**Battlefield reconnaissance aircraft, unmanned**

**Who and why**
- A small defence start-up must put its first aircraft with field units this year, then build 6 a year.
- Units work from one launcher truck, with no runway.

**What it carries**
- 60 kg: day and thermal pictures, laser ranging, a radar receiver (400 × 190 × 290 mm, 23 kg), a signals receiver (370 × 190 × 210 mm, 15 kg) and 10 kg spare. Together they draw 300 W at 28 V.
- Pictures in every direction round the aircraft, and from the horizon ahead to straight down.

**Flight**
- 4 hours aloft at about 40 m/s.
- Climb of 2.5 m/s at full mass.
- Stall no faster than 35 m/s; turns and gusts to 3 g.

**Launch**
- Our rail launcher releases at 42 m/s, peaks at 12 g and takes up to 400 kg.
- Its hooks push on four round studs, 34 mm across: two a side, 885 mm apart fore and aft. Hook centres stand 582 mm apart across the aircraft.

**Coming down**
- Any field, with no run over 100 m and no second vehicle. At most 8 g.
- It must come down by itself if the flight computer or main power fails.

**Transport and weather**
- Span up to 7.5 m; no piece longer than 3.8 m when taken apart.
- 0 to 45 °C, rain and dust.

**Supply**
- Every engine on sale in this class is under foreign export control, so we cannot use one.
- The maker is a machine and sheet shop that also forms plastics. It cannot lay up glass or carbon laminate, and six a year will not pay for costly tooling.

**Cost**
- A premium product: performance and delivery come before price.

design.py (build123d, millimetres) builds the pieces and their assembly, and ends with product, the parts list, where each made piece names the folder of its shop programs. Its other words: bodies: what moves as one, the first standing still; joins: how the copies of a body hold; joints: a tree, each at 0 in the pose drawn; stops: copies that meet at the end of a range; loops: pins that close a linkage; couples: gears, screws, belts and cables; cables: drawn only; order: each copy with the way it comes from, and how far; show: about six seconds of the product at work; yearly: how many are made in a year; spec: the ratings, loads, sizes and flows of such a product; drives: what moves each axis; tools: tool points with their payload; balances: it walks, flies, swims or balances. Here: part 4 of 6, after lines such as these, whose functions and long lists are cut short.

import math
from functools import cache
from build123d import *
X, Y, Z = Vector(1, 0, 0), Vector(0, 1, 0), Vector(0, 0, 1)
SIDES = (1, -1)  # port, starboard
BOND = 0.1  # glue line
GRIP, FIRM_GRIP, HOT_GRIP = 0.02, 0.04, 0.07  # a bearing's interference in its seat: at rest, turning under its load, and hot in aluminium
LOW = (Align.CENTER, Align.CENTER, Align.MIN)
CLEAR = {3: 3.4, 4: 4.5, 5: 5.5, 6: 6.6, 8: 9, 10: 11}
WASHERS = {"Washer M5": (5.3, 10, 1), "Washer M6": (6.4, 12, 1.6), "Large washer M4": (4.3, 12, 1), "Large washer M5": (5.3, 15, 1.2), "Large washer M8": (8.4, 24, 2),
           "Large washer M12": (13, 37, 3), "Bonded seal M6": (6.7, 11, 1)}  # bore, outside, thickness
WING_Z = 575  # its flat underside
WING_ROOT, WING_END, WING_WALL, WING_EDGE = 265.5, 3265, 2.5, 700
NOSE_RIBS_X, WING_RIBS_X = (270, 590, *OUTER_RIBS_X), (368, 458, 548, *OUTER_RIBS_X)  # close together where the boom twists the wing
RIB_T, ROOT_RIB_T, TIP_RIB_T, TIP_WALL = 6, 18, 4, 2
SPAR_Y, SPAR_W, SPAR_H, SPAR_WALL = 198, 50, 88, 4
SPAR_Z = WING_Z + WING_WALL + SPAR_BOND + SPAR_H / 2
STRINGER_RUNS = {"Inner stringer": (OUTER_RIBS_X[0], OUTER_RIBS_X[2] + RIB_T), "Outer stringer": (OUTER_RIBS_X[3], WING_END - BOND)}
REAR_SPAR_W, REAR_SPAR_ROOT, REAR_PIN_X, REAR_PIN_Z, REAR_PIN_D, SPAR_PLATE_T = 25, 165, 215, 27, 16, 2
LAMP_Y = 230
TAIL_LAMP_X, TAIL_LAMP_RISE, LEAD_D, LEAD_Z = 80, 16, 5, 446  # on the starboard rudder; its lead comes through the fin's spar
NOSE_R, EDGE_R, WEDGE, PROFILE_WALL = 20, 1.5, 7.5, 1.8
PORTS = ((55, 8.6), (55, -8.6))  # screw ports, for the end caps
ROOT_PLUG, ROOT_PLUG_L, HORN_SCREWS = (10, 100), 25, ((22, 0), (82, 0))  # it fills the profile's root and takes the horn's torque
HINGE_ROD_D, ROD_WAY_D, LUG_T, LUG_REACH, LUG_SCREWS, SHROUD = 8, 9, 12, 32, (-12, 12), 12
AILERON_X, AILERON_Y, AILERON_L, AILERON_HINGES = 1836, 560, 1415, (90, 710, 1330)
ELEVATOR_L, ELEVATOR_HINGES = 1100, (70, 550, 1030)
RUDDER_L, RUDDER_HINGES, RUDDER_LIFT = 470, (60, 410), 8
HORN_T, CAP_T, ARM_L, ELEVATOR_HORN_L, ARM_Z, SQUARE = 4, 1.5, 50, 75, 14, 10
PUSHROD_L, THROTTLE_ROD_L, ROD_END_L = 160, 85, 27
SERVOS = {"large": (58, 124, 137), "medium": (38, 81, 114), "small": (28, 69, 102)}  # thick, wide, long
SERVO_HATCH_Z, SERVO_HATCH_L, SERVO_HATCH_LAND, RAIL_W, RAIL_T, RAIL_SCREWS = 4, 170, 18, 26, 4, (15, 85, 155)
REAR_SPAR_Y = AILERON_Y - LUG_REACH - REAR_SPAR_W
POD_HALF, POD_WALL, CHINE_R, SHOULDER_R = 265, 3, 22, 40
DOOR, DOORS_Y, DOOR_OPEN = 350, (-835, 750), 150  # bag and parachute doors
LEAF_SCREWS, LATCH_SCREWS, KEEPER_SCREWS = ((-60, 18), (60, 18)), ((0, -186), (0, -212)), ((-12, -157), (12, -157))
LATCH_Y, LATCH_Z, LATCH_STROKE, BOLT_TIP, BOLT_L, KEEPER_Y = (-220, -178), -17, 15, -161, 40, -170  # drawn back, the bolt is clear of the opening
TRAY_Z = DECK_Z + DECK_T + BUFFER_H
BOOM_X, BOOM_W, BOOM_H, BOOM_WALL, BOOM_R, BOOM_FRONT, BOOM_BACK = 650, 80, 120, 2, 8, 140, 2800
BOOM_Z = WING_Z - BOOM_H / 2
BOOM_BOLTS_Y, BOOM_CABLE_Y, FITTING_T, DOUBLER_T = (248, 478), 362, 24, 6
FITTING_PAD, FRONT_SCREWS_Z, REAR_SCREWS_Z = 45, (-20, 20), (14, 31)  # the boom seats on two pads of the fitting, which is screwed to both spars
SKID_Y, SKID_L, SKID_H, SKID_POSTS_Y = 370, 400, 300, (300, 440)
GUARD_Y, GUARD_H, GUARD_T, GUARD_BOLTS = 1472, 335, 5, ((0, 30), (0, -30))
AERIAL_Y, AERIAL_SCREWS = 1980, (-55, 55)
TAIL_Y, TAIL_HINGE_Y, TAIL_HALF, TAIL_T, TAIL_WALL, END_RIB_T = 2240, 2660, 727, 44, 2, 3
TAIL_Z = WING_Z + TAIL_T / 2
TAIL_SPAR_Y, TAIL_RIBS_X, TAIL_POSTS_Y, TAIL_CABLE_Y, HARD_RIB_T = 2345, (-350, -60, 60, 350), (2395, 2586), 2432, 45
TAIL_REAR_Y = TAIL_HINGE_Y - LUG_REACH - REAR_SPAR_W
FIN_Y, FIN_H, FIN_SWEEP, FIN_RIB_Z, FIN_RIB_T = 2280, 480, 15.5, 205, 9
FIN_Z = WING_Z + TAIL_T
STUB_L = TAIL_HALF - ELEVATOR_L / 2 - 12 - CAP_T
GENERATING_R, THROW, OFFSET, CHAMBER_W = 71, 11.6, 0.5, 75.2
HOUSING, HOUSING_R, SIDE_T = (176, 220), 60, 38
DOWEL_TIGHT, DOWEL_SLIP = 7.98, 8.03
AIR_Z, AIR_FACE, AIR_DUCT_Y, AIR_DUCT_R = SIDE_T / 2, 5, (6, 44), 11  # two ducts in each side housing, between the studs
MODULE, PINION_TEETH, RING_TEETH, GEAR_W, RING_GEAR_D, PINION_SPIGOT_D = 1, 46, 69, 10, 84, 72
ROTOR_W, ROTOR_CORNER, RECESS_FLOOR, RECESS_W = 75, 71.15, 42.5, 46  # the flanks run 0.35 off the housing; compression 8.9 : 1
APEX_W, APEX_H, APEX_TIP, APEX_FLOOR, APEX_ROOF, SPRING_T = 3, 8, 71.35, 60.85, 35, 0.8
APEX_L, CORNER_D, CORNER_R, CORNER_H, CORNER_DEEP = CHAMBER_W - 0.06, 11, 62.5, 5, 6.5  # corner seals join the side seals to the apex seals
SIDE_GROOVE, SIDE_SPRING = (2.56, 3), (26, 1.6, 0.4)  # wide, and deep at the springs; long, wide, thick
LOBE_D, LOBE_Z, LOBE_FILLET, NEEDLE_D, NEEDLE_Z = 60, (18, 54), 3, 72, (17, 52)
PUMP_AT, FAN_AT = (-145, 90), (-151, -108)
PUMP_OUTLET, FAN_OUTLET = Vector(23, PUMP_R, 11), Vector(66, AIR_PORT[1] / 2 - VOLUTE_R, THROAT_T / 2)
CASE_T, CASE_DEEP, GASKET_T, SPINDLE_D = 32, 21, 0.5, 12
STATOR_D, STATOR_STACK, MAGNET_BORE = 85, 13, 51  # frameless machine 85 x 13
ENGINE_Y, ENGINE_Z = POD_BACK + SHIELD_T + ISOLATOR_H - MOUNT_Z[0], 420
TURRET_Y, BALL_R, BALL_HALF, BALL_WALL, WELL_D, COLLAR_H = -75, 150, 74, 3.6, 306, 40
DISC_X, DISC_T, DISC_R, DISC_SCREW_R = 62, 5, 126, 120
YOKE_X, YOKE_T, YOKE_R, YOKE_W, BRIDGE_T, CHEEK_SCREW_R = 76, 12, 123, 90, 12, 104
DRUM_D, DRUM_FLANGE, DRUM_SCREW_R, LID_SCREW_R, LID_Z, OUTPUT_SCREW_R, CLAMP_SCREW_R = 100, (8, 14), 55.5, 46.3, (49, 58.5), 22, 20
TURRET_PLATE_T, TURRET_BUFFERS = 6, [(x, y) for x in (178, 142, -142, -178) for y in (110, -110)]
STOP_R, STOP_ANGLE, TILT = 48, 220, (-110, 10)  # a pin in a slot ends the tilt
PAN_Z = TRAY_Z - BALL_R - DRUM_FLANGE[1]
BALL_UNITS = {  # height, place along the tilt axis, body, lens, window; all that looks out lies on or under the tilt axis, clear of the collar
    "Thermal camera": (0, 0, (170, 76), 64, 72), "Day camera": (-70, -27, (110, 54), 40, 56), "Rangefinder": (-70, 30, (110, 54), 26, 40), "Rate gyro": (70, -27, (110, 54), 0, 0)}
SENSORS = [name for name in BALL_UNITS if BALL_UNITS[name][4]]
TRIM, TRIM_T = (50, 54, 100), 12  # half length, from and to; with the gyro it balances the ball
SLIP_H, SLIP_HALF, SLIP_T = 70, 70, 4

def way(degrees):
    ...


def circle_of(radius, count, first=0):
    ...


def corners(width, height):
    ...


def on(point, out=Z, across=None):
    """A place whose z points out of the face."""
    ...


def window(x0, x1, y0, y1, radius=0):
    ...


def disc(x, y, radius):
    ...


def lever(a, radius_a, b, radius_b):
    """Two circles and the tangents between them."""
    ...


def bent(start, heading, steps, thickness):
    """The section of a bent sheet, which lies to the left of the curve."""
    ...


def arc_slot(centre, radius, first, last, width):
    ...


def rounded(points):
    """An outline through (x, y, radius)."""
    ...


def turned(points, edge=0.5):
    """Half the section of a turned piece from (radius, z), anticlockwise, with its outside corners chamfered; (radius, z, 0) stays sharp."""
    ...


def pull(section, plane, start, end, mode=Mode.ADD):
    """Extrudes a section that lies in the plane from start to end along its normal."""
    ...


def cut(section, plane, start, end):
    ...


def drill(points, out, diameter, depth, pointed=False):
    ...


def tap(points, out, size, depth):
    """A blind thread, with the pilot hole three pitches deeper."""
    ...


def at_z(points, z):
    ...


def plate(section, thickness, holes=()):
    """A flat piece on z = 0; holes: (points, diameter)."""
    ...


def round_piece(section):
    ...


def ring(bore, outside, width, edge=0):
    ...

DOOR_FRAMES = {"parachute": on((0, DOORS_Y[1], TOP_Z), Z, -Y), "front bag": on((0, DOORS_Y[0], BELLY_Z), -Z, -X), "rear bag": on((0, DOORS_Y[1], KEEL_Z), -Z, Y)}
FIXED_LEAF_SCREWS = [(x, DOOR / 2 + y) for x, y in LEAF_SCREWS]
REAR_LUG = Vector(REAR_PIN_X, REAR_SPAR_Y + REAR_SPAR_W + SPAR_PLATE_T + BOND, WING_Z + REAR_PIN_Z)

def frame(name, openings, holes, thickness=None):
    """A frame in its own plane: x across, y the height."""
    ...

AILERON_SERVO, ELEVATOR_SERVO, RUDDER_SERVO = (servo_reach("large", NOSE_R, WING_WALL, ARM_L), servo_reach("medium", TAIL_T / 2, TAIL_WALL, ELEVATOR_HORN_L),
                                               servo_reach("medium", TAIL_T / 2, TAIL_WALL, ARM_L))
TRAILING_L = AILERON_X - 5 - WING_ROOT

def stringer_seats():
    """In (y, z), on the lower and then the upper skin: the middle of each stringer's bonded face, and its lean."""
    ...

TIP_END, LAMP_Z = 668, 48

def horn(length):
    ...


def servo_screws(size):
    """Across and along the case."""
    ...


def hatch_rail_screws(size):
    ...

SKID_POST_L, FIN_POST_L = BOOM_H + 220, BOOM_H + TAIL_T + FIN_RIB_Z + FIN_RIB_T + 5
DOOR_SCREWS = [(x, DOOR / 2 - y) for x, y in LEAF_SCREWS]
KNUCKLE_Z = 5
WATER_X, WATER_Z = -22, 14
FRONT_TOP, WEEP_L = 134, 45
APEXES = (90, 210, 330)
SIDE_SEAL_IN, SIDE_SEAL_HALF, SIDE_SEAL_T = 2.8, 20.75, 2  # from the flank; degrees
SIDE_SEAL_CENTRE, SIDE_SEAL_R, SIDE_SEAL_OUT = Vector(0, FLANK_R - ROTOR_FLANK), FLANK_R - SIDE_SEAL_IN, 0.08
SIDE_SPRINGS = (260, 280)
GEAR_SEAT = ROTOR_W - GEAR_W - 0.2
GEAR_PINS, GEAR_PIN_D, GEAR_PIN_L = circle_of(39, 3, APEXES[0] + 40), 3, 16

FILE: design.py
# ---------------------------------------------------------------- turret: pan and tilt share one drive, whose z runs in from its output face

OUTPUT_SCREWS, DRUM_SCREWS = circle_of(OUTPUT_SCREW_R, 4, 45), circle_of(DRUM_SCREW_R, 4, 45)
LID_SCREWS, CLAMP_SCREWS = circle_of(LID_SCREW_R, 4, 45), circle_of(CLAMP_SCREW_R, 3)
READER_SCREWS, LEAD_HOLE = ((37.6, 14), (37.6, -14)), (-38, 0)
MOTOR_Z, REAR_BEARING_Z, SPINDLE_END, IDLER_SEAT = 26.5, 48, 77, 37 - GRIP


def make_gimbal_spindle():
    with BuildPart() as part:
        revolve(turned([(13, 0), (36, 0), (36, 6), (32.5, 6), (32.5, DRUM_FLANGE[0]), (30, DRUM_FLANGE[0]), (30, 19), (27.5, 19), (27.5, MOTOR_Z - 2), (MAGNET_BORE / 2 - 0.02, MOTOR_Z - 2),
                        (MAGNET_BORE / 2 - 0.02, 43), (25, 43), (25, REAR_BEARING_Z + 6.9), (7.48, REAR_BEARING_Z + 6.9), (7.48, SPINDLE_END), (5, SPINDLE_END), (5, 42, 0), (13, 42)], 0.4), Axis.Z)
        tap(at_z(OUTPUT_SCREWS, 0), -Z, 5, 11)
        tap(at_z(CLAMP_SCREWS, REAR_BEARING_Z + 6.9), Z, 3, 8)
    return part.part


def make_gimbal_drum():
    r, seat, (low, high) = DRUM_D / 2, (78 - GRIP) / 2, DRUM_FLANGE
    with BuildPart() as part:
        revolve(turned([(seat, low), (61, low), (61, high), (r, high), (r, LID_Z[0]), (STATOR_D / 2 + 0.025, LID_Z[0]), (STATOR_D / 2 + 0.025, MOTOR_Z), (41.3, MOTOR_Z), (41.3, low + 12), (36.5, low + 12),
                        (36.5, low + 10), (seat, low + 10)], 0.4), Axis.Z)
        drill(at_z(DRUM_SCREWS, high), Z, 5, high - low)
        tap(at_z(LID_SCREWS, LID_Z[0]), Z, 3, 8)
    return part.part


def make_gimbal_lid():
    seat = (65 - GRIP) / 2
    with BuildPart() as part:
        revolve(turned([(30.5, 46), (STATOR_D / 2, 46), (STATOR_D / 2, LID_Z[0]), (DRUM_D / 2, LID_Z[0]), (DRUM_D / 2, LID_Z[1]), (seat, LID_Z[1]), (seat, REAR_BEARING_Z), (30.5, REAR_BEARING_Z)], 0.4), Axis.Z)
        drill(at_z(LID_SCREWS, LID_Z[1]), Z, CLEAR[3], LID_Z[1] - LID_Z[0])
        drill(at_z(READER_SCREWS, LID_Z[1]), Z, 3, LID_Z[1] - 46)
        drill([(*LEAD_HOLE, LID_Z[1])], Z, 6, LID_Z[1] - 46)
    return part.part


def make_bearing_clamp():
    with BuildPart() as part:
        add(plate(disc(0, 0, 27), 3, [([(0, 0)], 16), (CLAMP_SCREWS, CLEAR[3])]))
        with Locations(*at_z(CLAMP_SCREWS, 3 - 1.66)):
            Cone(1.7, 3.36, 1.66, align=LOW, mode=Mode.SUBTRACT)
    return part.part


def make_encoder_ring():
    with BuildPart() as part:
        revolve(turned([(7.5, 0), (20.37, 0), (20.37, 10), (13.5, 10), (13.5, 18), (7.5, 18)], 0.4), Axis.Z)
        drill([(0, 13.5, 14)], Y, 4, 8)
    return part.part


def make_encoder_reader():
    with BuildPart() as part:
        pull(window(20.57, 45.57, -17.5, 17.5, 1.5), Plane.XY, 0, 10)
        drill(at_z(READER_SCREWS, 10), Z, CLEAR[3], 10)
        drill(at_z(READER_SCREWS, 10), Z, 5.8, 3.2)
    return part.part


SLIP_SCREWS, SLIP_FEET = ((17, 0), (-17, 0)), [(0, s * (SLIP_HALF + 19)) for s in SIDES]
PLATE_TOP = TRAY_Z - BALL_R + TURRET_PLATE_T


def make_turret_plate():
    outline = rounded([p for s in SIDES for p in [(s * 195, s * -130, 18), (s * 195, s * -85, 18), (s * 110, s * -35, 20), (s * 110, s * 35, 20), (s * 195, s * 85, 18), (s * 195, s * 130, 18), (0, s * 104, 200)]])
    return plate(outline, TURRET_PLATE_T, [([(0, 0)], DRUM_D + 0.6), (DRUM_SCREWS, CLEAR[5]), (TURRET_BUFFERS, CLEAR[8]), (SLIP_FEET, 4), (corners(214, 156), 36)])


def slip_section():
    r = 2 * SLIP_T
    wall = SLIP_H - SLIP_T - r
    return (-SLIP_HALF - 22 - r, 0), 0, [22, (r, 90), wall, (SLIP_T, -90), 2 * (SLIP_HALF - SLIP_T), (SLIP_T, -90), wall, (r, 90), 22], SLIP_T


def make_slip_ring_bracket():
    with BuildPart() as part:
        pull(bent(*slip_section()), Plane.YZ, -24, 24)
        drill(at_z(SLIP_FEET, SLIP_T), Z, CLEAR[4], SLIP_T)
        drill([(0, 0, SLIP_H + SLIP_T)], Z, 14, SLIP_T)
        drill(at_z(SLIP_SCREWS, SLIP_H + SLIP_T), Z, 4, SLIP_T)
    return part.part


def make_slip_ring():
    with BuildPart() as part:
        revolve(turned([(5, 0), (22, 0), (22, 2.5), (11, 2.5), (11, 40), (0, 40), (0, 20), (5, 20)], 0), Axis.Z)
        drill(at_z(SLIP_SCREWS, 2.5), Z, CLEAR[4], 2.5)
    return part.part


def make_slip_ring_rotor():
    return ring(0, 9.94, 50, 0.4)


BRIDGE_SCREWS = [(s * (YOKE_X + YOKE_T / 2), y) for s in SIDES for y in (-32, 0, 32)]
CHEEK_SCREWS, DISC_SCREWS = circle_of(CHEEK_SCREW_R, 3, 270), circle_of(DISC_SCREW_R, 6)
TRUNNION_SCREWS = circle_of(23, 3, 90)
YOKE_TOP = PAN_Z - BRIDGE_T


def make_yoke_bridge():
    half = YOKE_X + YOKE_T
    return plate(window(-half, half, -YOKE_W / 2, YOKE_W / 2, 4), BRIDGE_T, [([(0, 0)], 26), (OUTPUT_SCREWS + BRIDGE_SCREWS, CLEAR[5])])


def yoke_arm(drive):
    """z out from its inner face, y up."""
    with BuildPart() as part:
        pull(disc(0, 0, YOKE_R) + window(-YOKE_W / 2, YOKE_W / 2, 0, YOKE_TOP), Plane.XY, 0, YOKE_T)
        fillet([e for e in part.edges().filter_by(Axis.Z) if 100 < e.center().Y < YOKE_R], 10)
        cut(window(-26, 26, 78, 165, 13), Plane.XY, 0, YOKE_T)
        drill(at_z([(s * 92, y) for s in SIDES for y in (0,)] + [(s * 58, -72) for s in SIDES], YOKE_T), Z, 42, YOKE_T)
        drill(at_z(CHEEK_SCREWS, YOKE_T), Z, 4, YOKE_T)
        tap([(y, YOKE_TOP, YOKE_T / 2) for _, y in BRIDGE_SCREWS[:3]], Y, 5, 14)
        if drive:
            drill([(0, 0, YOKE_T)], Z, DRUM_D + 0.06, YOKE_T)
            drill(at_z(DRUM_SCREWS, YOKE_T), Z, CLEAR[5], YOKE_T)
        else:
            drill([(0, 0, 0)], -Z, IDLER_SEAT, 7)
            drill([(0, 0, 0)], -Z, 34, YOKE_T)
            cut(arc_slot((0, 0), STOP_R, STOP_ANGLE - TILT[1] - 3, STOP_ANGLE - TILT[0] + 3, 11), Plane.XY, 0, YOKE_T)
    return part.part


def make_drive_yoke_arm():
    return yoke_arm(True)


def make_idler_yoke_arm():
    return yoke_arm(False)


def make_trunnion():
    reach = YOKE_X - DISC_X
    with BuildPart() as part:
        revolve(turned([(8, -4), (12, -4), (12, 0), (30, 0), (30, 6), (14.3, 6), (14.3, reach), (12.5, reach), (12.5, reach + 8), (8, reach + 8)], 0.4), Axis.Z)
        drill(at_z(TRUNNION_SCREWS, 6), Z, CLEAR[5], 6)
    return part.part


def sensor_screws(name):
    """In the discs' plane: x aft, y up."""
    height, _, (length, _), *_ = BALL_UNITS[name]
    return [(s * (length / 2 - 12), height) for s in SIDES]


def units_on(side):
    """What the drive disc (1) or the idler disc (-1) carries."""
    return [name for name, (_, across, *_) in BALL_UNITS.items() if (across > 0) == (side > 0)]


TRIM_SCREWS = sensor_screws("Rate gyro")


def make_drive_disc():
    return plate(disc(0, 0, DISC_R), DISC_T, [([(0, 0)], 26), (OUTPUT_SCREWS + TRIM_SCREWS + [p for name in units_on(1) for p in sensor_screws(name)], CLEAR[5]), (DISC_SCREWS, CLEAR[4]),
                                              (circle_of(80, 6, 30), 56)])


def make_idler_disc():
    return plate(disc(0, 0, DISC_R), DISC_T, [([(0, 0)], 24.03), (circle_of(STOP_R, 1, STOP_ANGLE), DOWEL_TIGHT), (TRUNNION_SCREWS, 5), (DISC_SCREWS, CLEAR[4]),
                                              ([p for name in units_on(-1) for p in sensor_screws(name)], CLEAR[5])])


def make_trim_weight():
    return plate(window(-TRIM[0], TRIM[0], *TRIM[1:], 4), TRIM_T, [(TRIM_SCREWS, 5)])


def line_of_sight(name):
    """Where a window's middle points, in the ball's own frame: z along the tilt axis, x aft, y up."""
    height, across, *_ = BALL_UNITS[name]
    return Vector(-math.sqrt((BALL_R - 8) ** 2 - height ** 2 - across ** 2), height, across).normalized()


def window_seat(name):
    return math.sqrt(BALL_R ** 2 - (BALL_UNITS[name][4] / 2 + 0.3) ** 2) - 3.5


def make_turret_ball():
    land, inner = DISC_X - DISC_T, BALL_R - BALL_WALL
    on_sphere = lambda r, z: (math.sqrt(r * r - z * z), z)
    with BuildPart() as part:
        with BuildSketch(Plane.XZ):
            with BuildLine():
                ThreePointArc(on_sphere(BALL_R, -BALL_HALF), (BALL_R, 0), on_sphere(BALL_R, BALL_HALF))
                for s in SIDES:
                    Polyline(on_sphere(BALL_R, s * BALL_HALF), (DISC_R + 0.5, s * BALL_HALF), (DISC_R + 0.5, s * land), (114, s * land), (114, s * (land - 10)), on_sphere(inner, s * 22))
                ThreePointArc(on_sphere(inner, -22), (inner, 0), on_sphere(inner, 22))
            make_face()
        revolve(axis=Axis.Z)
        for name in SENSORS:
            sight, (height, across, _, lens, diameter) = line_of_sight(name), BALL_UNITS[name]
            with Locations(on(sight * (window_seat(name) - 3), sight)):
                Cylinder(diameter / 2 + 3, 4.5, align=LOW)
            drill([sight * BALL_R], sight, diameter + 0.6, BALL_R - window_seat(name))
            drill([sight * BALL_R], sight, diameter - 7, 42)
            cut(disc(height, across, lens / 2), Plane.YZ, -BALL_R, 0)
        for s in SIDES:
            drill(at_z(DISC_SCREWS, s * land), Z * s, 3.1, 11)
    return part.part


def make_turret_cheek():
    base = YOKE_X + YOKE_T
    with BuildPart() as part:
        pull(disc(0, 0, 120.8), Plane.XY, base, BALL_R + 1)
        Sphere(BALL_R - 2.4, mode=Mode.SUBTRACT)
        for x, y in CHEEK_SCREWS:
            pull(lever((x, y), 6.5, (x * 1.1, y * 1.1), 6.5) & disc(0, 0, 120), Plane.XY, base, BALL_R)
            cut(lever((x, y), 4.6, (x * 1.2, y * 1.2), 4.6), Plane.XY, base + 13, BALL_R)
        Sphere(BALL_R, mode=Mode.INTERSECT)
        drill(at_z(CHEEK_SCREWS, BALL_R), Z, CLEAR[4], BALL_R)
        drill(at_z(CHEEK_SCREWS, BALL_R), Z, 8.4, BALL_R - base - 5)
    return part.part


@cache
def sensor(name):
    """Its foot stands on z = 0, against its disc."""
    _, across, (length, high), lens, _ = BALL_UNITS[name]
    axis = DISC_X - DISC_T - abs(across)
    with BuildPart() as part:
        pull(window(-length / 2, length / 2, -high / 2, high / 2, 4), Plane.XY, 0, axis + high / 2)
        if lens:
            pull(disc(0, axis, lens / 2), Plane.YZ, -length / 2 - 8, -length / 2)
        drill([(x, 0, 0) for x, _ in sensor_screws(name)], -Z, 5, 10)
    return part.part


def make_turret_collar():
    r = WELL_D / 2
    return round_piece(turned([(r - 0.5, -COLLAR_H), (r + 2.5, -COLLAR_H), (r + 2.5, -9), (r + 6.5, -3), (r + 6.5, 0), (r - 0.5, 0)], 0))


# ---------------------------------------------------------------- where every copy stands, in the order of assembly

PLACES, BODIES, JOINS, JOINTS, LOOPS = {}, {"airframe": []}, [], [], []
HERE = Location()
SIDE_NAME = {1: "port", -1: "starboard"}
COMPOUND, PATCH = ", thread lock", ", nylon patch"  # the compound would crack ABS
LOCKS = {"Screw": COMPOUND, "Countersunk screw": COMPOUND, "Set screw": COMPOUND, "Dome nut": COMPOUND, "Button screw": PATCH}


def numbers(vector):
    return [round(v, 4) for v in Vector(vector)]


def listed(things):
    return things if isinstance(things, list) else [things]


class Unit:
    """Pieces that are put together on one bench. Places and ways are given in the unit's own frame."""

    def __init__(self, name, frame=HERE, body="airframe"):
        self.name, self.frame, self.body, self.steps = name, frame, body, []

    def point(self, point):
        return (self.frame * Pos(point)).position

    def way(self, direction):
        return self.point(direction) - self.frame.position

    def copy(self, name, place, body=None, **joins):
        PLACES.setdefault(name, []).append(self.frame * place)
        label = f"{name}-{len(PLACES[name])}"
        BODIES.setdefault(body or self.body, []).append(label)
        JOINS.extend([label, other, how] for how, others in joins.items() for other in listed(others))
        return label

    def step(self, copies, out, travel):
        self.steps.append({"put": copies, "in_place": out} if isinstance(out, str) else {"put": copies, "from": numbers(self.way(out)), "travel": travel})
        return list(copies)

    def put(self, name, places, out, travel=60, body=None, **joins):
        copies = self.step([self.copy(name, place, body, **joins) for place in listed(places)], out, travel)
        return copies if isinstance(places, list) else copies[0]

    def fasten(self, name, points, out, body=None, washer=None, further=5, lock=None):
        """Screws or nuts that bear on the points, with or without a washer; lock: "" where a lock nut follows."""
        if washer:
            self.put(washer, [on(p, out) for p in points], out, 25, body)
        lift = WASHERS[washer][2] if washer else 0
        length = int(name.split("x")[-1]) if "crew" in name else 20
        lock = LOCKS.get(name.rsplit(" ", 1)[0], "") if lock is None else lock
        return self.put(name + lock, [on(Vector(p) + out * lift, out) for p in points], out, length + further, body)

    def pair(self, first, second, place, out, travel=60):
        """The two parts of a bought unit, each as (name, body, joins)."""
        return self.step([self.copy(name, place, body, **joins) for name, body, joins in (first, second)], out, travel)

    def bearing(self, name, place, out, inner_body, shaft, outer_body, housing):
        return self.pair((f"{name} inner ring", inner_body, {"press": shaft}), (f"{name} outer ring", outer_body, {"press": housing}), place, out)

    def then(self, *moves, steps=1):
        """The last steps' copies come round a corner: these moves follow on their way out."""
        for step in self.steps[-steps:]:
            step["path"] = [numbers(Vector(step.pop("from")) * step.pop("travel")), *(numbers(self.way(move)) for move in moves)]

    def take(self, unit, out, travel):
        self.steps.append({"group": unit.name, "steps": unit.steps})
        self.step(["@" + unit.name], out, travel)

    def joint(self, name, point, axis, parent="airframe", kind="hinge", **words):
        JOINTS.append({"name": name, "type": kind, "on": parent, "moves": name, "at": numbers(self.point(point)), "axis": numbers(self.way(axis)), **words})


def join(firsts, seconds, how="glue"):
    JOINS.extend([a, b, how] for a in listed(firsts) for b in listed(seconds))


def lying(origin, across, up, along, thickness):
    """A flat piece with its x across and its y up, whose thickness runs from the origin along the way given."""
    out = across.cross(up)
    return on(Vector(origin) + along * (0 if out.dot(along) > 0 else thickness), out, across)


def handed(point, s):
    return Vector(s * point.X, point.Y, point.Z)


def push_rod(unit, name, first, second, axis, bodies, out):
    """Two rod ends on a threaded rod, between two ball centres."""
    link, reach = Unit(name, unit.frame, name), (second - first).length
    along, length = (second - first).normalized(), round(reach) - 35
    link.put(f"Threaded rod M5x{length}", on((first + second + along * length) / 2, along), along)
    for point, end, body in ((first, -along, bodies[0]), (second, along, bodies[1])):
        link.fasten("Thin nut M5", [point - end * (ROD_END_L + 2.5)], end)
        link.pair(("Rod end body", None, {}), ("Rod end ball", body, {}), on(point, end, axis.cross(end)), end)
    unit.take(link, out, 40)
    unit.joint(name, first, axis, bodies[0])
    LOOPS.append({"between": [name, bodies[1]], "at": numbers(unit.point(second)), "axis": numbers(unit.way(axis))})


def ball_bolt(unit, ball, toward, body, out):
    """Through a lever, a washer and a rod end's ball; toward points from the ball to the lever."""
    unit.put("Washer M5", on(ball + toward * 4, toward), out, 30, body)
    unit.fasten("Screw M5x20", [ball + toward * (5 + HORN_T)], toward, body, lock="")
    unit.fasten("Lock nut M5", [ball - toward * 4], -toward, body)


def servo_arm(unit, place, body):
    out = -Plane(place).z_dir
    unit.put("Servo arm", place, out, 30, body)
    unit.fasten("Button screw M5x10", [place.position], out, body, "Large washer M5")


class Control:
    """A control surface with its hinges, servo and linkage. root: where the hinge line meets the horn's outer face; along: the way to the tip; out: the horn's side."""

    def __init__(self, name, piece, root, along, out, length, hinges, size, servo, travel, horn=ARM_L, droop=0):
        self.name, self.piece, self.root, self.along, self.out, self.length, self.hinges, self.size, self.travel, self.horn = name, piece, Vector(root), along, out, length, hinges, size, travel, horn
        self.aft, self.lever = Y * way(droop).X + out * way(droop).Y, out * way(droop).X - Y * way(droop).Y
        self.shaft = self.root - Y * servo[0] + out * servo[1]
        self.hatch = on(self.shaft + out * (SERVOS[size][0] / 2), out, along)  # the hatch's inner face
        self.plug = self.shaft + along * (ARM_Z + SERVOS[size][2] + 12)

    def spar(self, name, place):
        unit = Unit(f"{self.name} spar")
        spar = unit.put(name, place, self.out)
        centres = [self.root + self.along * (HORN_T + h) for h in self.hinges]
        lugs = unit.put("Hinge lug", [on(p, self.along, Y) for p in centres], Y)
        for lug, p in zip(lugs, centres):
            unit.put("Hinge bush", on(p - self.along * (LUG_T / 2), self.along), self.along, 20, press=lug)
        fronts = [p - Y * (LUG_REACH + REAR_SPAR_W) for p in centres]
        unit.put("Hinge backing plate", [on(p, -Y, self.out) for p in fronts], -Y)
        unit.fasten("Screw M5x35", [p - Y * 2 + self.out * v for p in fronts for v in LUG_SCREWS], -Y)
        return unit, spar

    def rails(self, unit, skin):
        offset = SERVOS[self.size][1] / 2 + SERVO_HATCH_LAND - 7
        places = [Pos(SERVO_HATCH_Z, offset, -RAIL_T), Pos(SERVO_HATCH_Z + SERVO_HATCH_L, -offset, -RAIL_T) * Rot(0, 0, 180)]
        unit.put("Hatch rail", [self.hatch * place for place in places], -self.out, glue=skin)

    def finish(self, unit):
        along, out, arm, large = self.along, self.out, f"{self.name} servo", self.size == "large"
        servo, face, wall = Unit(arm), self.shaft + along * ARM_Z, WING_WALL if large else TAIL_WALL
        self.by = [servo.copy(f"{self.size.title()} servo case", on(face, along, out.cross(along))), servo.copy(f"{self.size.title()} servo output", on(face, along, self.lever.cross(along)), arm)]
        servo.step(self.by, out, 60)
        servo_arm(servo, on(face, along, self.lever.cross(along)), arm)
        servo.put("Wing servo hatch" if large else "Tail servo hatch", self.hatch, out)
        outside = lambda points: [(self.hatch * Pos(x, y, wall)).position for x, y in points]
        servo.fasten("Button screw M5x10", outside((ARM_Z + z, x) for x, z in servo_screws(self.size)), out)
        unit.take(servo, out, 90)
        unit.fasten("Button screw M4x8", outside(hatch_rail_screws(self.size)), out)
        surface = Unit(self.name, body=self.name)
        profile = surface.put(self.piece, on(self.root + along * HORN_T, along, self.aft), Y)
        surface.put("Root plug", on(self.root + along * HORN_T, along, self.aft), -along, 40, glue=profile)
        surface.put("Horn" if self.horn == ARM_L else "Elevator horn", lying(self.root, self.aft, self.lever, along, HORN_T), -along)
        surface.fasten("Button screw M5x16", [self.root + self.aft * x for x, _ in HORN_SCREWS], -along)
        unit.take(surface, Y, 80)
        tip = self.root + along * (HORN_T + self.length)
        unit.put(f"{self.piece} hinge rod", on(tip, along), along, self.length + 20, self.name)
        self.tip, self.cap = tip + along * CAP_T, unit.put("End cap", lying(tip, self.aft, self.lever, along, CAP_T), along, 20, self.name)
        unit.fasten("Tapping screw 3.9x13", [tip + along * CAP_T + self.aft * x + self.lever * y for x, y in PORTS], along, self.name)
        unit.fasten("Button screw M4x8", [tip + along * CAP_T], along, self.name)
        unit.joint(self.name, self.root, along, range=[-self.travel, self.travel])
        unit.joint(arm, self.shaft, along)
        balls = [p + along * (HORN_T + 5) for p in (self.shaft + self.lever * ARM_L, self.root + self.lever * self.horn)]
        push_rod(unit, f"{self.name} rod", *balls, along, (arm, self.name), out)
        ball_bolt(unit, balls[0], along, arm, out)
        ball_bolt(unit, balls[1], -along, self.name, out)


AILERONS = {s: Control(f"{SIDE_NAME[s]} aileron", "Aileron", (s * AILERON_X, AILERON_Y, WING_Z + NOSE_R), X * s, -Z, AILERON_L, AILERON_HINGES, "large", AILERON_SERVO, 20, droop=WEDGE) for s in SIDES}
RUDDERS = {s: Control(f"{SIDE_NAME[s]} rudder", "Rudder", (s * BOOM_X, TAIL_HINGE_Y, FIN_Z + RUDDER_LIFT), Z, X, RUDDER_L, RUDDER_HINGES, "medium", RUDDER_SERVO, 25) for s in SIDES}
ELEVATOR = Control("elevator", "Elevator", (ELEVATOR_L / 2 + HORN_T, TAIL_HINGE_Y, TAIL_Z), -X, Z, ELEVATOR_L, ELEVATOR_HINGES, "medium", ELEVATOR_SERVO, 25, ELEVATOR_HORN_L)
LAMP_X = WING_END + TIP_RIB_T + 47


def wing(s):
    unit, hand, out, level = Unit(f"{SIDE_NAME[s]} wing"), SIDE_NAME[s].title(), X * s, Pos(0, 0, WING_Z)
    rib = lambda x, thickness: lying((s * x, 0, WING_Z), Y, Z, out, thickness)
    span = lambda length: Pos(WING_ROOT if s > 0 else -WING_ROOT - length, 0, WING_Z)
    lower = unit.put(f"{hand} lower wing skin", level, Z)
    AILERONS[s].rails(unit, lower)
    nose = unit.put("Leading edge strip", span(WING_END - WING_ROOT), Z, 120, glue=lower)
    beam = Unit(f"{SIDE_NAME[s]} main spar")
    bond = lambda z, skin: unit.put("Spar bond", on((0, SPAR_Y, SPAR_Z + z * (SPAR_H + BOND) / 2), Z * z, out), Z, 20, glue=skin)
    under = bond(-1, lower)
    spar = beam.put("Main spar", on((0, SPAR_Y, SPAR_Z), Z * s, out), Z, glue=under)
    fitting = beam.put("Boom fitting", rib(BOOM_X - FITTING_T / 2, FITTING_T), Y, glue=[lower, spar])
    beam.fasten("Screw M6x16", [(s * BOOM_X, SPAR_Y + SPAR_W / 2 - SPAR_WALL, SPAR_Z + z) for z in FRONT_SCREWS_Z], -Y, further=SPAR_W)
    unit.take(beam, Z, 120)
    hinged, rear = AILERONS[s].spar(f"{hand} rear spar", level)
    hinged.put("Rear spar plate", lying(handed(REAR_LUG, s), X, Z, -Y, SPAR_PLATE_T), Y, glue=rear)
    unit.take(hinged, Z, 120)
    join(rear, [lower, fitting])
    unit.fasten("Screw M5x40", [(s * BOOM_X, REAR_SPAR_Y + REAR_SPAR_W, WING_Z + z) for z in REAR_SCREWS_Z], Y, washer="Washer M5")

    def stringers(seats, **joins):
        seats = [(Vector(0, seat.X, WING_Z + seat.Y), Z.rotate(Axis.X, lean)) for seat, lean in seats]
        return [unit.put(name, on(seat + out * start, normal, out), normal * math.copysign(1, normal.Z), 120, **joins) for seat, normal in seats for name, (start, _) in STRINGER_RUNS.items()]

    stringers(stringer_seats()[:2], glue=lower)
    ribs = unit.put("Nose rib", [rib(x, RIB_T) for x in NOSE_RIBS_X], Z, 120, glue=[lower, spar])
    ribs += [unit.put("Root rib", rib(WING_ROOT + 0.5, ROOT_RIB_T), Z, 120, glue=[lower, spar, rear])]
    ribs += unit.put("Wing rib", [rib(x, RIB_T) for x in WING_RIBS_X], Z, 120, glue=[lower, spar, rear])
    filler = unit.put("Trailing edge filler", span(TRAILING_L), Y, glue=[lower, rear])
    upper = unit.put("Upper wing skin", span(WING_END - WING_ROOT), Z, 120, glue=[bond(1, spar), rear, filler, nose, fitting, *ribs, *stringers(stringer_seats()[2:])])
    unit.put("Trailing edge", span(TRAILING_L), Y, glue=filler)
    AILERONS[s].finish(unit)
    end = unit.put("Tip rib", rib(WING_END, TIP_RIB_T), out, glue=[spar, rear, lower, upper])
    tip = unit.put(f"{hand} wing tip", Pos(s * (WING_END + TIP_RIB_T), 0, WING_Z), out, glue=end)
    unit.put(f"{hand} navigation lamp", on((s * LAMP_X, LAMP_Y, WING_Z + LAMP_Z), out, Y), out, glue=tip)
    return unit


def boom(s):
    unit, low = Unit(f"{SIDE_NAME[s]} boom", Pos(s * BOOM_X, 0, BOOM_Z)), -BOOM_H / 2
    tube = unit.put("Boom", HERE, Z)
    unit.put("Boom doubler", Pos(0, 0, BOOM_H / 2 - BOOM_WALL - DOUBLER_T), -Y, 400, glue=tube)
    unit.put("Boom nose", on((0, BOOM_FRONT, 0), -Y, X), -Y, glue=tube)
    unit.put("Boom tail", on((0, BOOM_BACK, 0), Y, -X), Y, glue=tube)
    unit.put("Rivet nut", [on((0, AERIAL_Y + y, low), -Z) for y in AERIAL_SCREWS], "opened", crimp=tube)  # it is pushed in, and its neck is folded behind the wall
    unit.put("Blade aerial", on((0, AERIAL_Y, low), -Z, -X), -Z)
    unit.fasten("Button screw M4x16", [(0, AERIAL_Y + y, low - 4) for y in AERIAL_SCREWS], -Z)
    unit.put("Cable bush", [Pos(0, y, -low - 8) for y in (BOOM_CABLE_Y, TAIL_CABLE_Y)], Z, 20, glue=tube)
    unit.put("Crush tube", [on((-BOOM_W / 2, GUARD_Y + y, z), X) for y, z in GUARD_BOLTS], X, BOOM_W + 10)
    unit.put("Propeller guard", lying((s * BOOM_W / 2, GUARD_Y, 0), Y, Z, X * s, GUARD_T), X * s)
    unit.fasten("Screw M6x95", [(s * (BOOM_W / 2 + GUARD_T), GUARD_Y + y, z) for y, z in GUARD_BOLTS], X * s, lock="")
    unit.fasten("Lock nut M6", [(-s * BOOM_W / 2, GUARD_Y + y, z) for y, z in GUARD_BOLTS], -X * s, washer="Washer M6")
    return unit


def skid(s):
    unit, top = Unit(f"{SIDE_NAME[s]} skid", Pos(s * BOOM_X, SKID_Y, BOOM_Z - BOOM_H / 2 - SKID_H / 2)), SKID_H / 2
    foot = top + BOOM_H - 0.5 - SKID_POST_L
    shell = unit.put("Skid shell", HERE, X)
    ribs = unit.put("Skid rib", [Pos(0, 0, top - FIN_RIB_T), Pos(0, 0, foot)], -X, glue=shell)
    sole = unit.put("Skid sole", Pos(0, 0, -top), -X, glue=shell)
    unit.put("Skid post", [Pos(0, y - SKID_Y, foot) for y in SKID_POSTS_Y], Z, 240, glue=ribs)
    unit.put("Skid shell", Rot(0, 0, 180), -X, glue=[*ribs, sole])
    return unit


def tailplane():
    unit, level, frame = Unit("tailplane"), Pos(0, 0, TAIL_Z), Unit("tailplane frame")
    rib = lambda x, thickness: on((x - thickness / 2, 0, TAIL_Z), X, Y)
    spar = frame.put("Tailplane spar", on((-TAIL_HALF, TAIL_SPAR_Y, TAIL_Z), X), Z)
    ribs = [frame.put("Tailplane rib", rib(x, RIB_T), X * math.copysign(1, x), TAIL_HALF, glue=spar) for x in sorted(TAIL_RIBS_X, key=abs)]
    hard = {s: frame.put("Tailplane hard rib", rib(s * BOOM_X, HARD_RIB_T), X * s, 150, glue=spar) for s in SIDES}
    ribs += hard.values()
    lower = unit.put("Lower tailplane skin", level * Rot(0, 180, 0), Z)
    unit.take(frame, Z, 80)
    hinged, rear = ELEVATOR.spar("Tailplane rear spar", Pos(0, TAIL_REAR_Y, TAIL_Z))
    unit.take(hinged, Z, 80)
    cover = Unit("tailplane cover")
    upper = cover.put("Upper tailplane skin", level, Z)
    ELEVATOR.rails(cover, upper)
    unit.take(cover, Z, 80)
    join([lower, upper, rear], ribs)
    join([lower, upper], rear)
    ELEVATOR.finish(unit)
    for s in SIDES:
        end = Unit(f"{SIDE_NAME[s]} tailplane end")
        end.put("Tailplane end rib", lying((s * TAIL_HALF, 0, TAIL_Z), Y, Z, X * s, END_RIB_T), X * s, glue=[lower, upper, rear])
        stub = end.put("Tailplane stub", on((s * TAIL_HALF, TAIL_HINGE_Y, TAIL_Z), -X * s, Y), -X * s)
        end.put("End cap", on((s * (TAIL_HALF - STUB_L), TAIL_HINGE_Y, TAIL_Z), -X * s, Y), -X * s, 20, glue=stub)
        end.fasten("Tapping screw 3.9x13", [(s * (TAIL_HALF + END_RIB_T), TAIL_HINGE_Y + x, TAIL_Z + y) for x, y in PORTS], X * s)
        unit.take(end, X * s, 200)
    return unit, hard


def fin(s, hard_rib):
    unit, x = Unit(f"{SIDE_NAME[s]} fin"), s * BOOM_X
    level = lambda z: on((x, 0, FIN_Z + z), Z, Y)
    skin = unit.put("Port fin skin", Pos(x, 0, FIN_Z), X)
    RUDDERS[s].rails(unit, skin)
    hinged, spar = RUDDERS[s].spar("Fin spar", on((x, TAIL_REAR_Y, FIN_Z), -X, Z))
    unit.take(hinged, -X, 80)
    join(spar, skin)
    ribs = [unit.put(name, level(z), -X, glue=[skin, spar]) for name, z in (("Fin root rib", 0), ("Fin rib", FIN_RIB_Z))]
    feet = [Vector(x, y, BOOM_Z - BOOM_H / 2) for y in TAIL_POSTS_Y]
    for foot, post_copy in zip(feet, unit.put("Fin post", [Pos(foot) for foot in feet], -Z, 240, glue=[*ribs, hard_rib])):
        unit.put("Tube plug", on(foot, -Z), -Z, 20, press=post_copy)
    other = unit.put("Starboard fin skin", Pos(x, 0, FIN_Z), -X, glue=[*ribs, spar])
    unit.put("Fin cap", level(FIN_H), Z, glue=[skin, other, spar])
    RUDDERS[s].finish(unit)
    if s < 0:
        unit.put("Tail lamp", on(RUDDERS[s].tip + Y * TAIL_LAMP_X, Z, Y), Z, 20, RUDDERS[s].name, glue=RUDDERS[s].cap)
    return unit


LATCHES, STOPS = {}, []

def door(unit, name):
    """Hangs a door in the skin that the unit holds."""
    bay, leaf, latch, hinge = Unit(name, DOOR_FRAMES[name]), f"{name} door", f"{name} latch", Pos(0, DOOR / 2, 0)
    bay.steps = unit.steps
    lid = Unit(leaf, bay.frame, leaf)
    lid.put("Door", Pos(0, 0, -POD_WALL), Z)
    keeper = lid.put("Latch keeper", Pos(0, KEEPER_Y, -POD_WALL) * Rot(0, 180, 0), -Z)
    lid.fasten("Button screw M4x8", at_z(KEEPER_SCREWS, 0), Z)
    leaves = lid.pair(("Fixed hinge leaf", "airframe", {}), ("Door hinge leaf", None, {}), hinge, Z)
    lid.fasten("Button screw M4x8", at_z(DOOR_SCREWS, -POD_WALL), -Z)
    bay.take(lid, Z, 60)
    bay.fasten("Button screw M4x8", at_z(FIXED_LEAF_SCREWS, -POD_WALL), -Z)
    LATCHES[name] = bay.step([bay.copy("Latch solenoid", HERE), bay.copy("Latch bolt", on((0, BOLT_TIP - BOLT_L, LATCH_Z), Y), latch)], -Y, 10)
    bay.then(Z * -50)
    bay.fasten("Button screw M4x8", at_z(LATCH_SCREWS, 0), Z)
    bay.joint(latch, (0, KEEPER_Y, LATCH_Z), -Y, kind="slide", range=[0, LATCH_STROKE])
    bay.joint(leaf, (0, DOOR / 2, KNUCKLE_Z), -X, range=[0, DOOR_OPEN], after={latch: LATCH_STROKE}, holds_by=[LATCHES[name][1], keeper])
    STOPS.append({"joint": leaf, "at": DOOR_OPEN, "between": leaves[::-1]})


def gimbal_drive(name, frame, fixed):
    """A direct drive: its spindle belongs to the body of that name, its drum to the fixed one."""
    unit = Unit(f"{name} drive", frame, fixed)
    spindle = unit.put("Gimbal spindle", HERE, Z, body=name)
    front = unit.bearing("Output bearing", Pos(0, 0, DRUM_FLANGE[0]), Z, name, spindle, fixed, [])
    drum = unit.put("Gimbal drum", HERE, Z, 90, press=front[1])
    by = unit.pair(("Gimbal stator", fixed, {"glue": drum}), ("Gimbal rotor", name, {"glue": spindle}), Pos(0, 0, MOTOR_Z), Z)
    lid = unit.put("Gimbal lid", HERE, Z)
    unit.fasten("Screw M3x16", at_z(LID_SCREWS, LID_Z[1]), Z)
    unit.bearing("Rear bearing", Pos(0, 0, REAR_BEARING_Z), Z, name, spindle, fixed, lid)
    unit.put("Bearing clamp", Pos(0, 0, REAR_BEARING_Z + 7), Z, body=name)
    unit.fasten("Countersunk screw M3x10", at_z(CLAMP_SCREWS, REAR_BEARING_Z + 10), Z, name)
    unit.pair(("Encoder reader", fixed, {}), ("Encoder ring", name, {}), Pos(0, 0, LID_Z[1]), Z)
    unit.fasten("Set screw M4x6", [(0, 13.48, LID_Z[1] + 14)], Y, name)
    unit.fasten("Screw M3x16", at_z(READER_SCREWS, LID_Z[1] + 6.8), Z)
    DRIVES[name] = by
    return unit, spindle


DRIVES = {}
TURRET = Pos(0, TURRET_Y, BALL_R)


def turret():
    unit, ball = Unit("turret", TURRET, "turret pan"), Unit("ball", TURRET * on((0, 0, 0), X, Y), "turret tilt")
    land = DISC_X - DISC_T
    tilt, _ = gimbal_drive("turret tilt", ball.frame * Pos(0, 0, DISC_X), "turret pan")
    ball.take(tilt, Z, 100)
    ball.put("Drive disc", Pos(0, 0, land), -Z)
    ball.fasten("Screw M5x12", at_z(OUTPUT_SCREWS, land), -Z)
    for name in units_on(1):
        ball.put(name, on((0, BALL_UNITS[name][0], land), -Z, X), -Z)
        ball.fasten("Screw M5x12", at_z(sensor_screws(name), DISC_X), Z)
    ball.put("Trim weight", Pos(0, 0, land - TRIM_T), -Z)
    ball.fasten("Screw M5x16", at_z(TRIM_SCREWS, DISC_X), Z)
    shell = ball.put("Turret ball", HERE, -Z, 160)
    ball.fasten("Tapping screw 3.9x13", at_z(DISC_SCREWS, DISC_X), Z)
    bench = Unit("sensor bench", ball.frame, "turret tilt")
    idler_disc = bench.put("Idler disc", Pos(0, 0, -DISC_X), -Z)
    bench.put("Dowel 8x28", on(way(STOP_ANGLE) * STOP_R - Z * land, -Z), -Z, 20, press=idler_disc)
    trunnion = bench.put("Trunnion", on((0, 0, -DISC_X), -Z, -X), -Z)
    bench.fasten("Screw M5x10", at_z(TRUNNION_SCREWS, -DISC_X - 6), -Z)
    for name in units_on(-1):
        bench.put(name, Pos(0, BALL_UNITS[name][0], -land), Z)
        bench.fasten("Screw M5x12", at_z(sensor_screws(name), -DISC_X), -Z)
    for name in SENSORS:
        ball.put(f"{name} window", on(line_of_sight(name) * window_seat(name), line_of_sight(name)), line_of_sight(name), 20, glue=shell)
    ball.take(bench, -Z, 140)
    ball.fasten("Tapping screw 3.9x13", at_z(DISC_SCREWS, -DISC_X), -Z)
    idler = ball.bearing("Idler bearing", on((0, 0, -YOKE_X), -Z), -Z, "turret tilt", trunnion, "turret pan", [])
    ball.put("Idler yoke arm", on((0, 0, -YOKE_X), -Z, -X), -Z, body="turret pan", press=idler[1])
    ball.put("Drive yoke arm", Pos(0, 0, YOKE_X), Z, 80, "turret pan")
    ball.fasten("Screw M5x20", at_z(DRUM_SCREWS, YOKE_X + YOKE_T), Z, "turret pan")
    unit.take(ball, -Z, 100)
    pan, spindle = gimbal_drive("turret pan", TURRET * Pos(0, 0, PAN_Z), "airframe")
    pan.put("Yoke bridge", Pos(0, 0, -BRIDGE_T), -Z, body="turret pan")
    pan.fasten("Screw M5x20", at_z(OUTPUT_SCREWS, -BRIDGE_T), -Z, "turret pan")
    unit.take(pan, Z, 60)
    unit.fasten("Screw M5x25", at_z(BRIDGE_SCREWS, PAN_Z), Z)
    for s in SIDES:
        side = on((0, 0, 0), X * s, Y * s)
        unit.put("Turret cheek", side, X * s, 70)
        unit.fasten("Screw M4x16", [(side * Pos(x, y, YOKE_X + YOKE_T + 5)).position for x, y in CHEEK_SCREWS], X * s, lock=PATCH)
    unit.body, ring_z = "airframe", PLATE_TOP + SLIP_H + SLIP_T
    unit.put("Turret plate", Pos(0, 0, PLATE_TOP - TURRET_PLATE_T), Z, 90)
    unit.fasten("Screw M5x12", at_z(DRUM_SCREWS, PLATE_TOP), Z)
    unit.put("Slip ring bracket", Pos(0, 0, PLATE_TOP), Z, 90)
    unit.fasten("Button screw M4x8", at_z(SLIP_FEET, PLATE_TOP + SLIP_T), Z)
    unit.step([unit.copy("Slip ring", Pos(0, 0, ring_z)), unit.copy("Slip ring rotor", Pos(0, 0, ring_z - 30), "turret pan", glue=spindle)], Z, 50)
    unit.fasten("Button screw M4x8", at_z(SLIP_SCREWS, ring_z + 2.5), Z)
    unit.joint("turret pan", (0, 0, PAN_Z), Z)
    unit.joint("turret tilt", (0, 0, 0), -X, "turret pan", range=list(TILT))
    return unit


ENGINE = on((0, ENGINE_Y, ENGINE_Z), Y, -X)
FITTINGS = {"water in": ((WATER_X, FRONT_TOP, -WATER_Z), Y), "water out": ((WATER_X, -HOUSING[1] / 2, CHAMBER_W + WATER_Z), -Y), "pump in": ((*PUMP_AT, GASKET_T + CASE_T), Z),
            "pump out": (PUMP_OUTLET + Vector(*PUMP_AT, GASKET_T), Y), "air from fan": (FAN_OUTLET + Vector(FAN_AT), X)}
AIR_IN, AIR_OUT = (on((HOUSING[0] / 2, 0, z), X, -Y) for z in (-AIR_Z, CHAMBER_W + AIR_Z))


def mouth(point, out, depth=25):
    """A point in the bore of a fitting on the engine."""
    return numbers((ENGINE * Pos(Vector(point) + out * depth)).position)


def rotor():
    unit = Unit("rotor", ENGINE * Pos(0, THROW, (CHAMBER_W - ROTOR_W) / 2), "rotor")
    body = unit.put("Rotor", HERE, Z)
    unit.put("Needle bearing", Pos(0, 0, NEEDLE_Z[0]), -Z, press=body)
    unit.put("Rotor circlip", Pos(0, 0, NEEDLE_Z[0] - 2.55), -Z, 30, snap=body)
    gear = unit.put("Ring gear", Pos(0, 0, GEAR_SEAT), Z, press=body)
    unit.put("Spring pin", [Pos(x, y, GEAR_SEAT + GEAR_W) for x, y in GEAR_PINS], Z, 30, press=[body, gear])
    for face, out in ((0, -Z), (ROTOR_W, Z)):
        turns, floor = [Rot(0, 0, a - APEXES[0]) for a in APEXES], Z * face - out * SIDE_GROOVE[1]
        unit.put("Corner seal spring", [on(way(a) * CORNER_R + Z * face - out * CORNER_DEEP, out, way(a).cross(out)) for a in APEXES], out, 10)
        unit.put("Corner seal", [on(way(a) * CORNER_R + Z * face + out * (SIDE_SEAL_OUT - CORNER_H), out, way(a).cross(out)) for a in APEXES], out, 10)
        unit.put("Side seal spring", [turn * on(SIDE_SEAL_CENTRE + way(a) * (SIDE_SEAL_R - 0.27) + floor, out, way(a + 90)) for turn in turns for a in SIDE_SPRINGS], out, 10)
        unit.put("Side seal", [turn * Pos(Z * (face - SIDE_SEAL_T * (face > 0)) + out * SIDE_SEAL_OUT) for turn in turns], out, 10)
    for a in APEXES:
        unit.put("Apex spring", on(way(a) * APEX_FLOOR + Z * (ROTOR_W / 2), way(a), Z), way(a), 20)
        unit.put("Apex seal", on(way(a) * (APEX_TIP - APEX_H) + Z * ((ROTOR_W - APEX_L) / 2), way(a), Z), way(a), 20)
    return unit
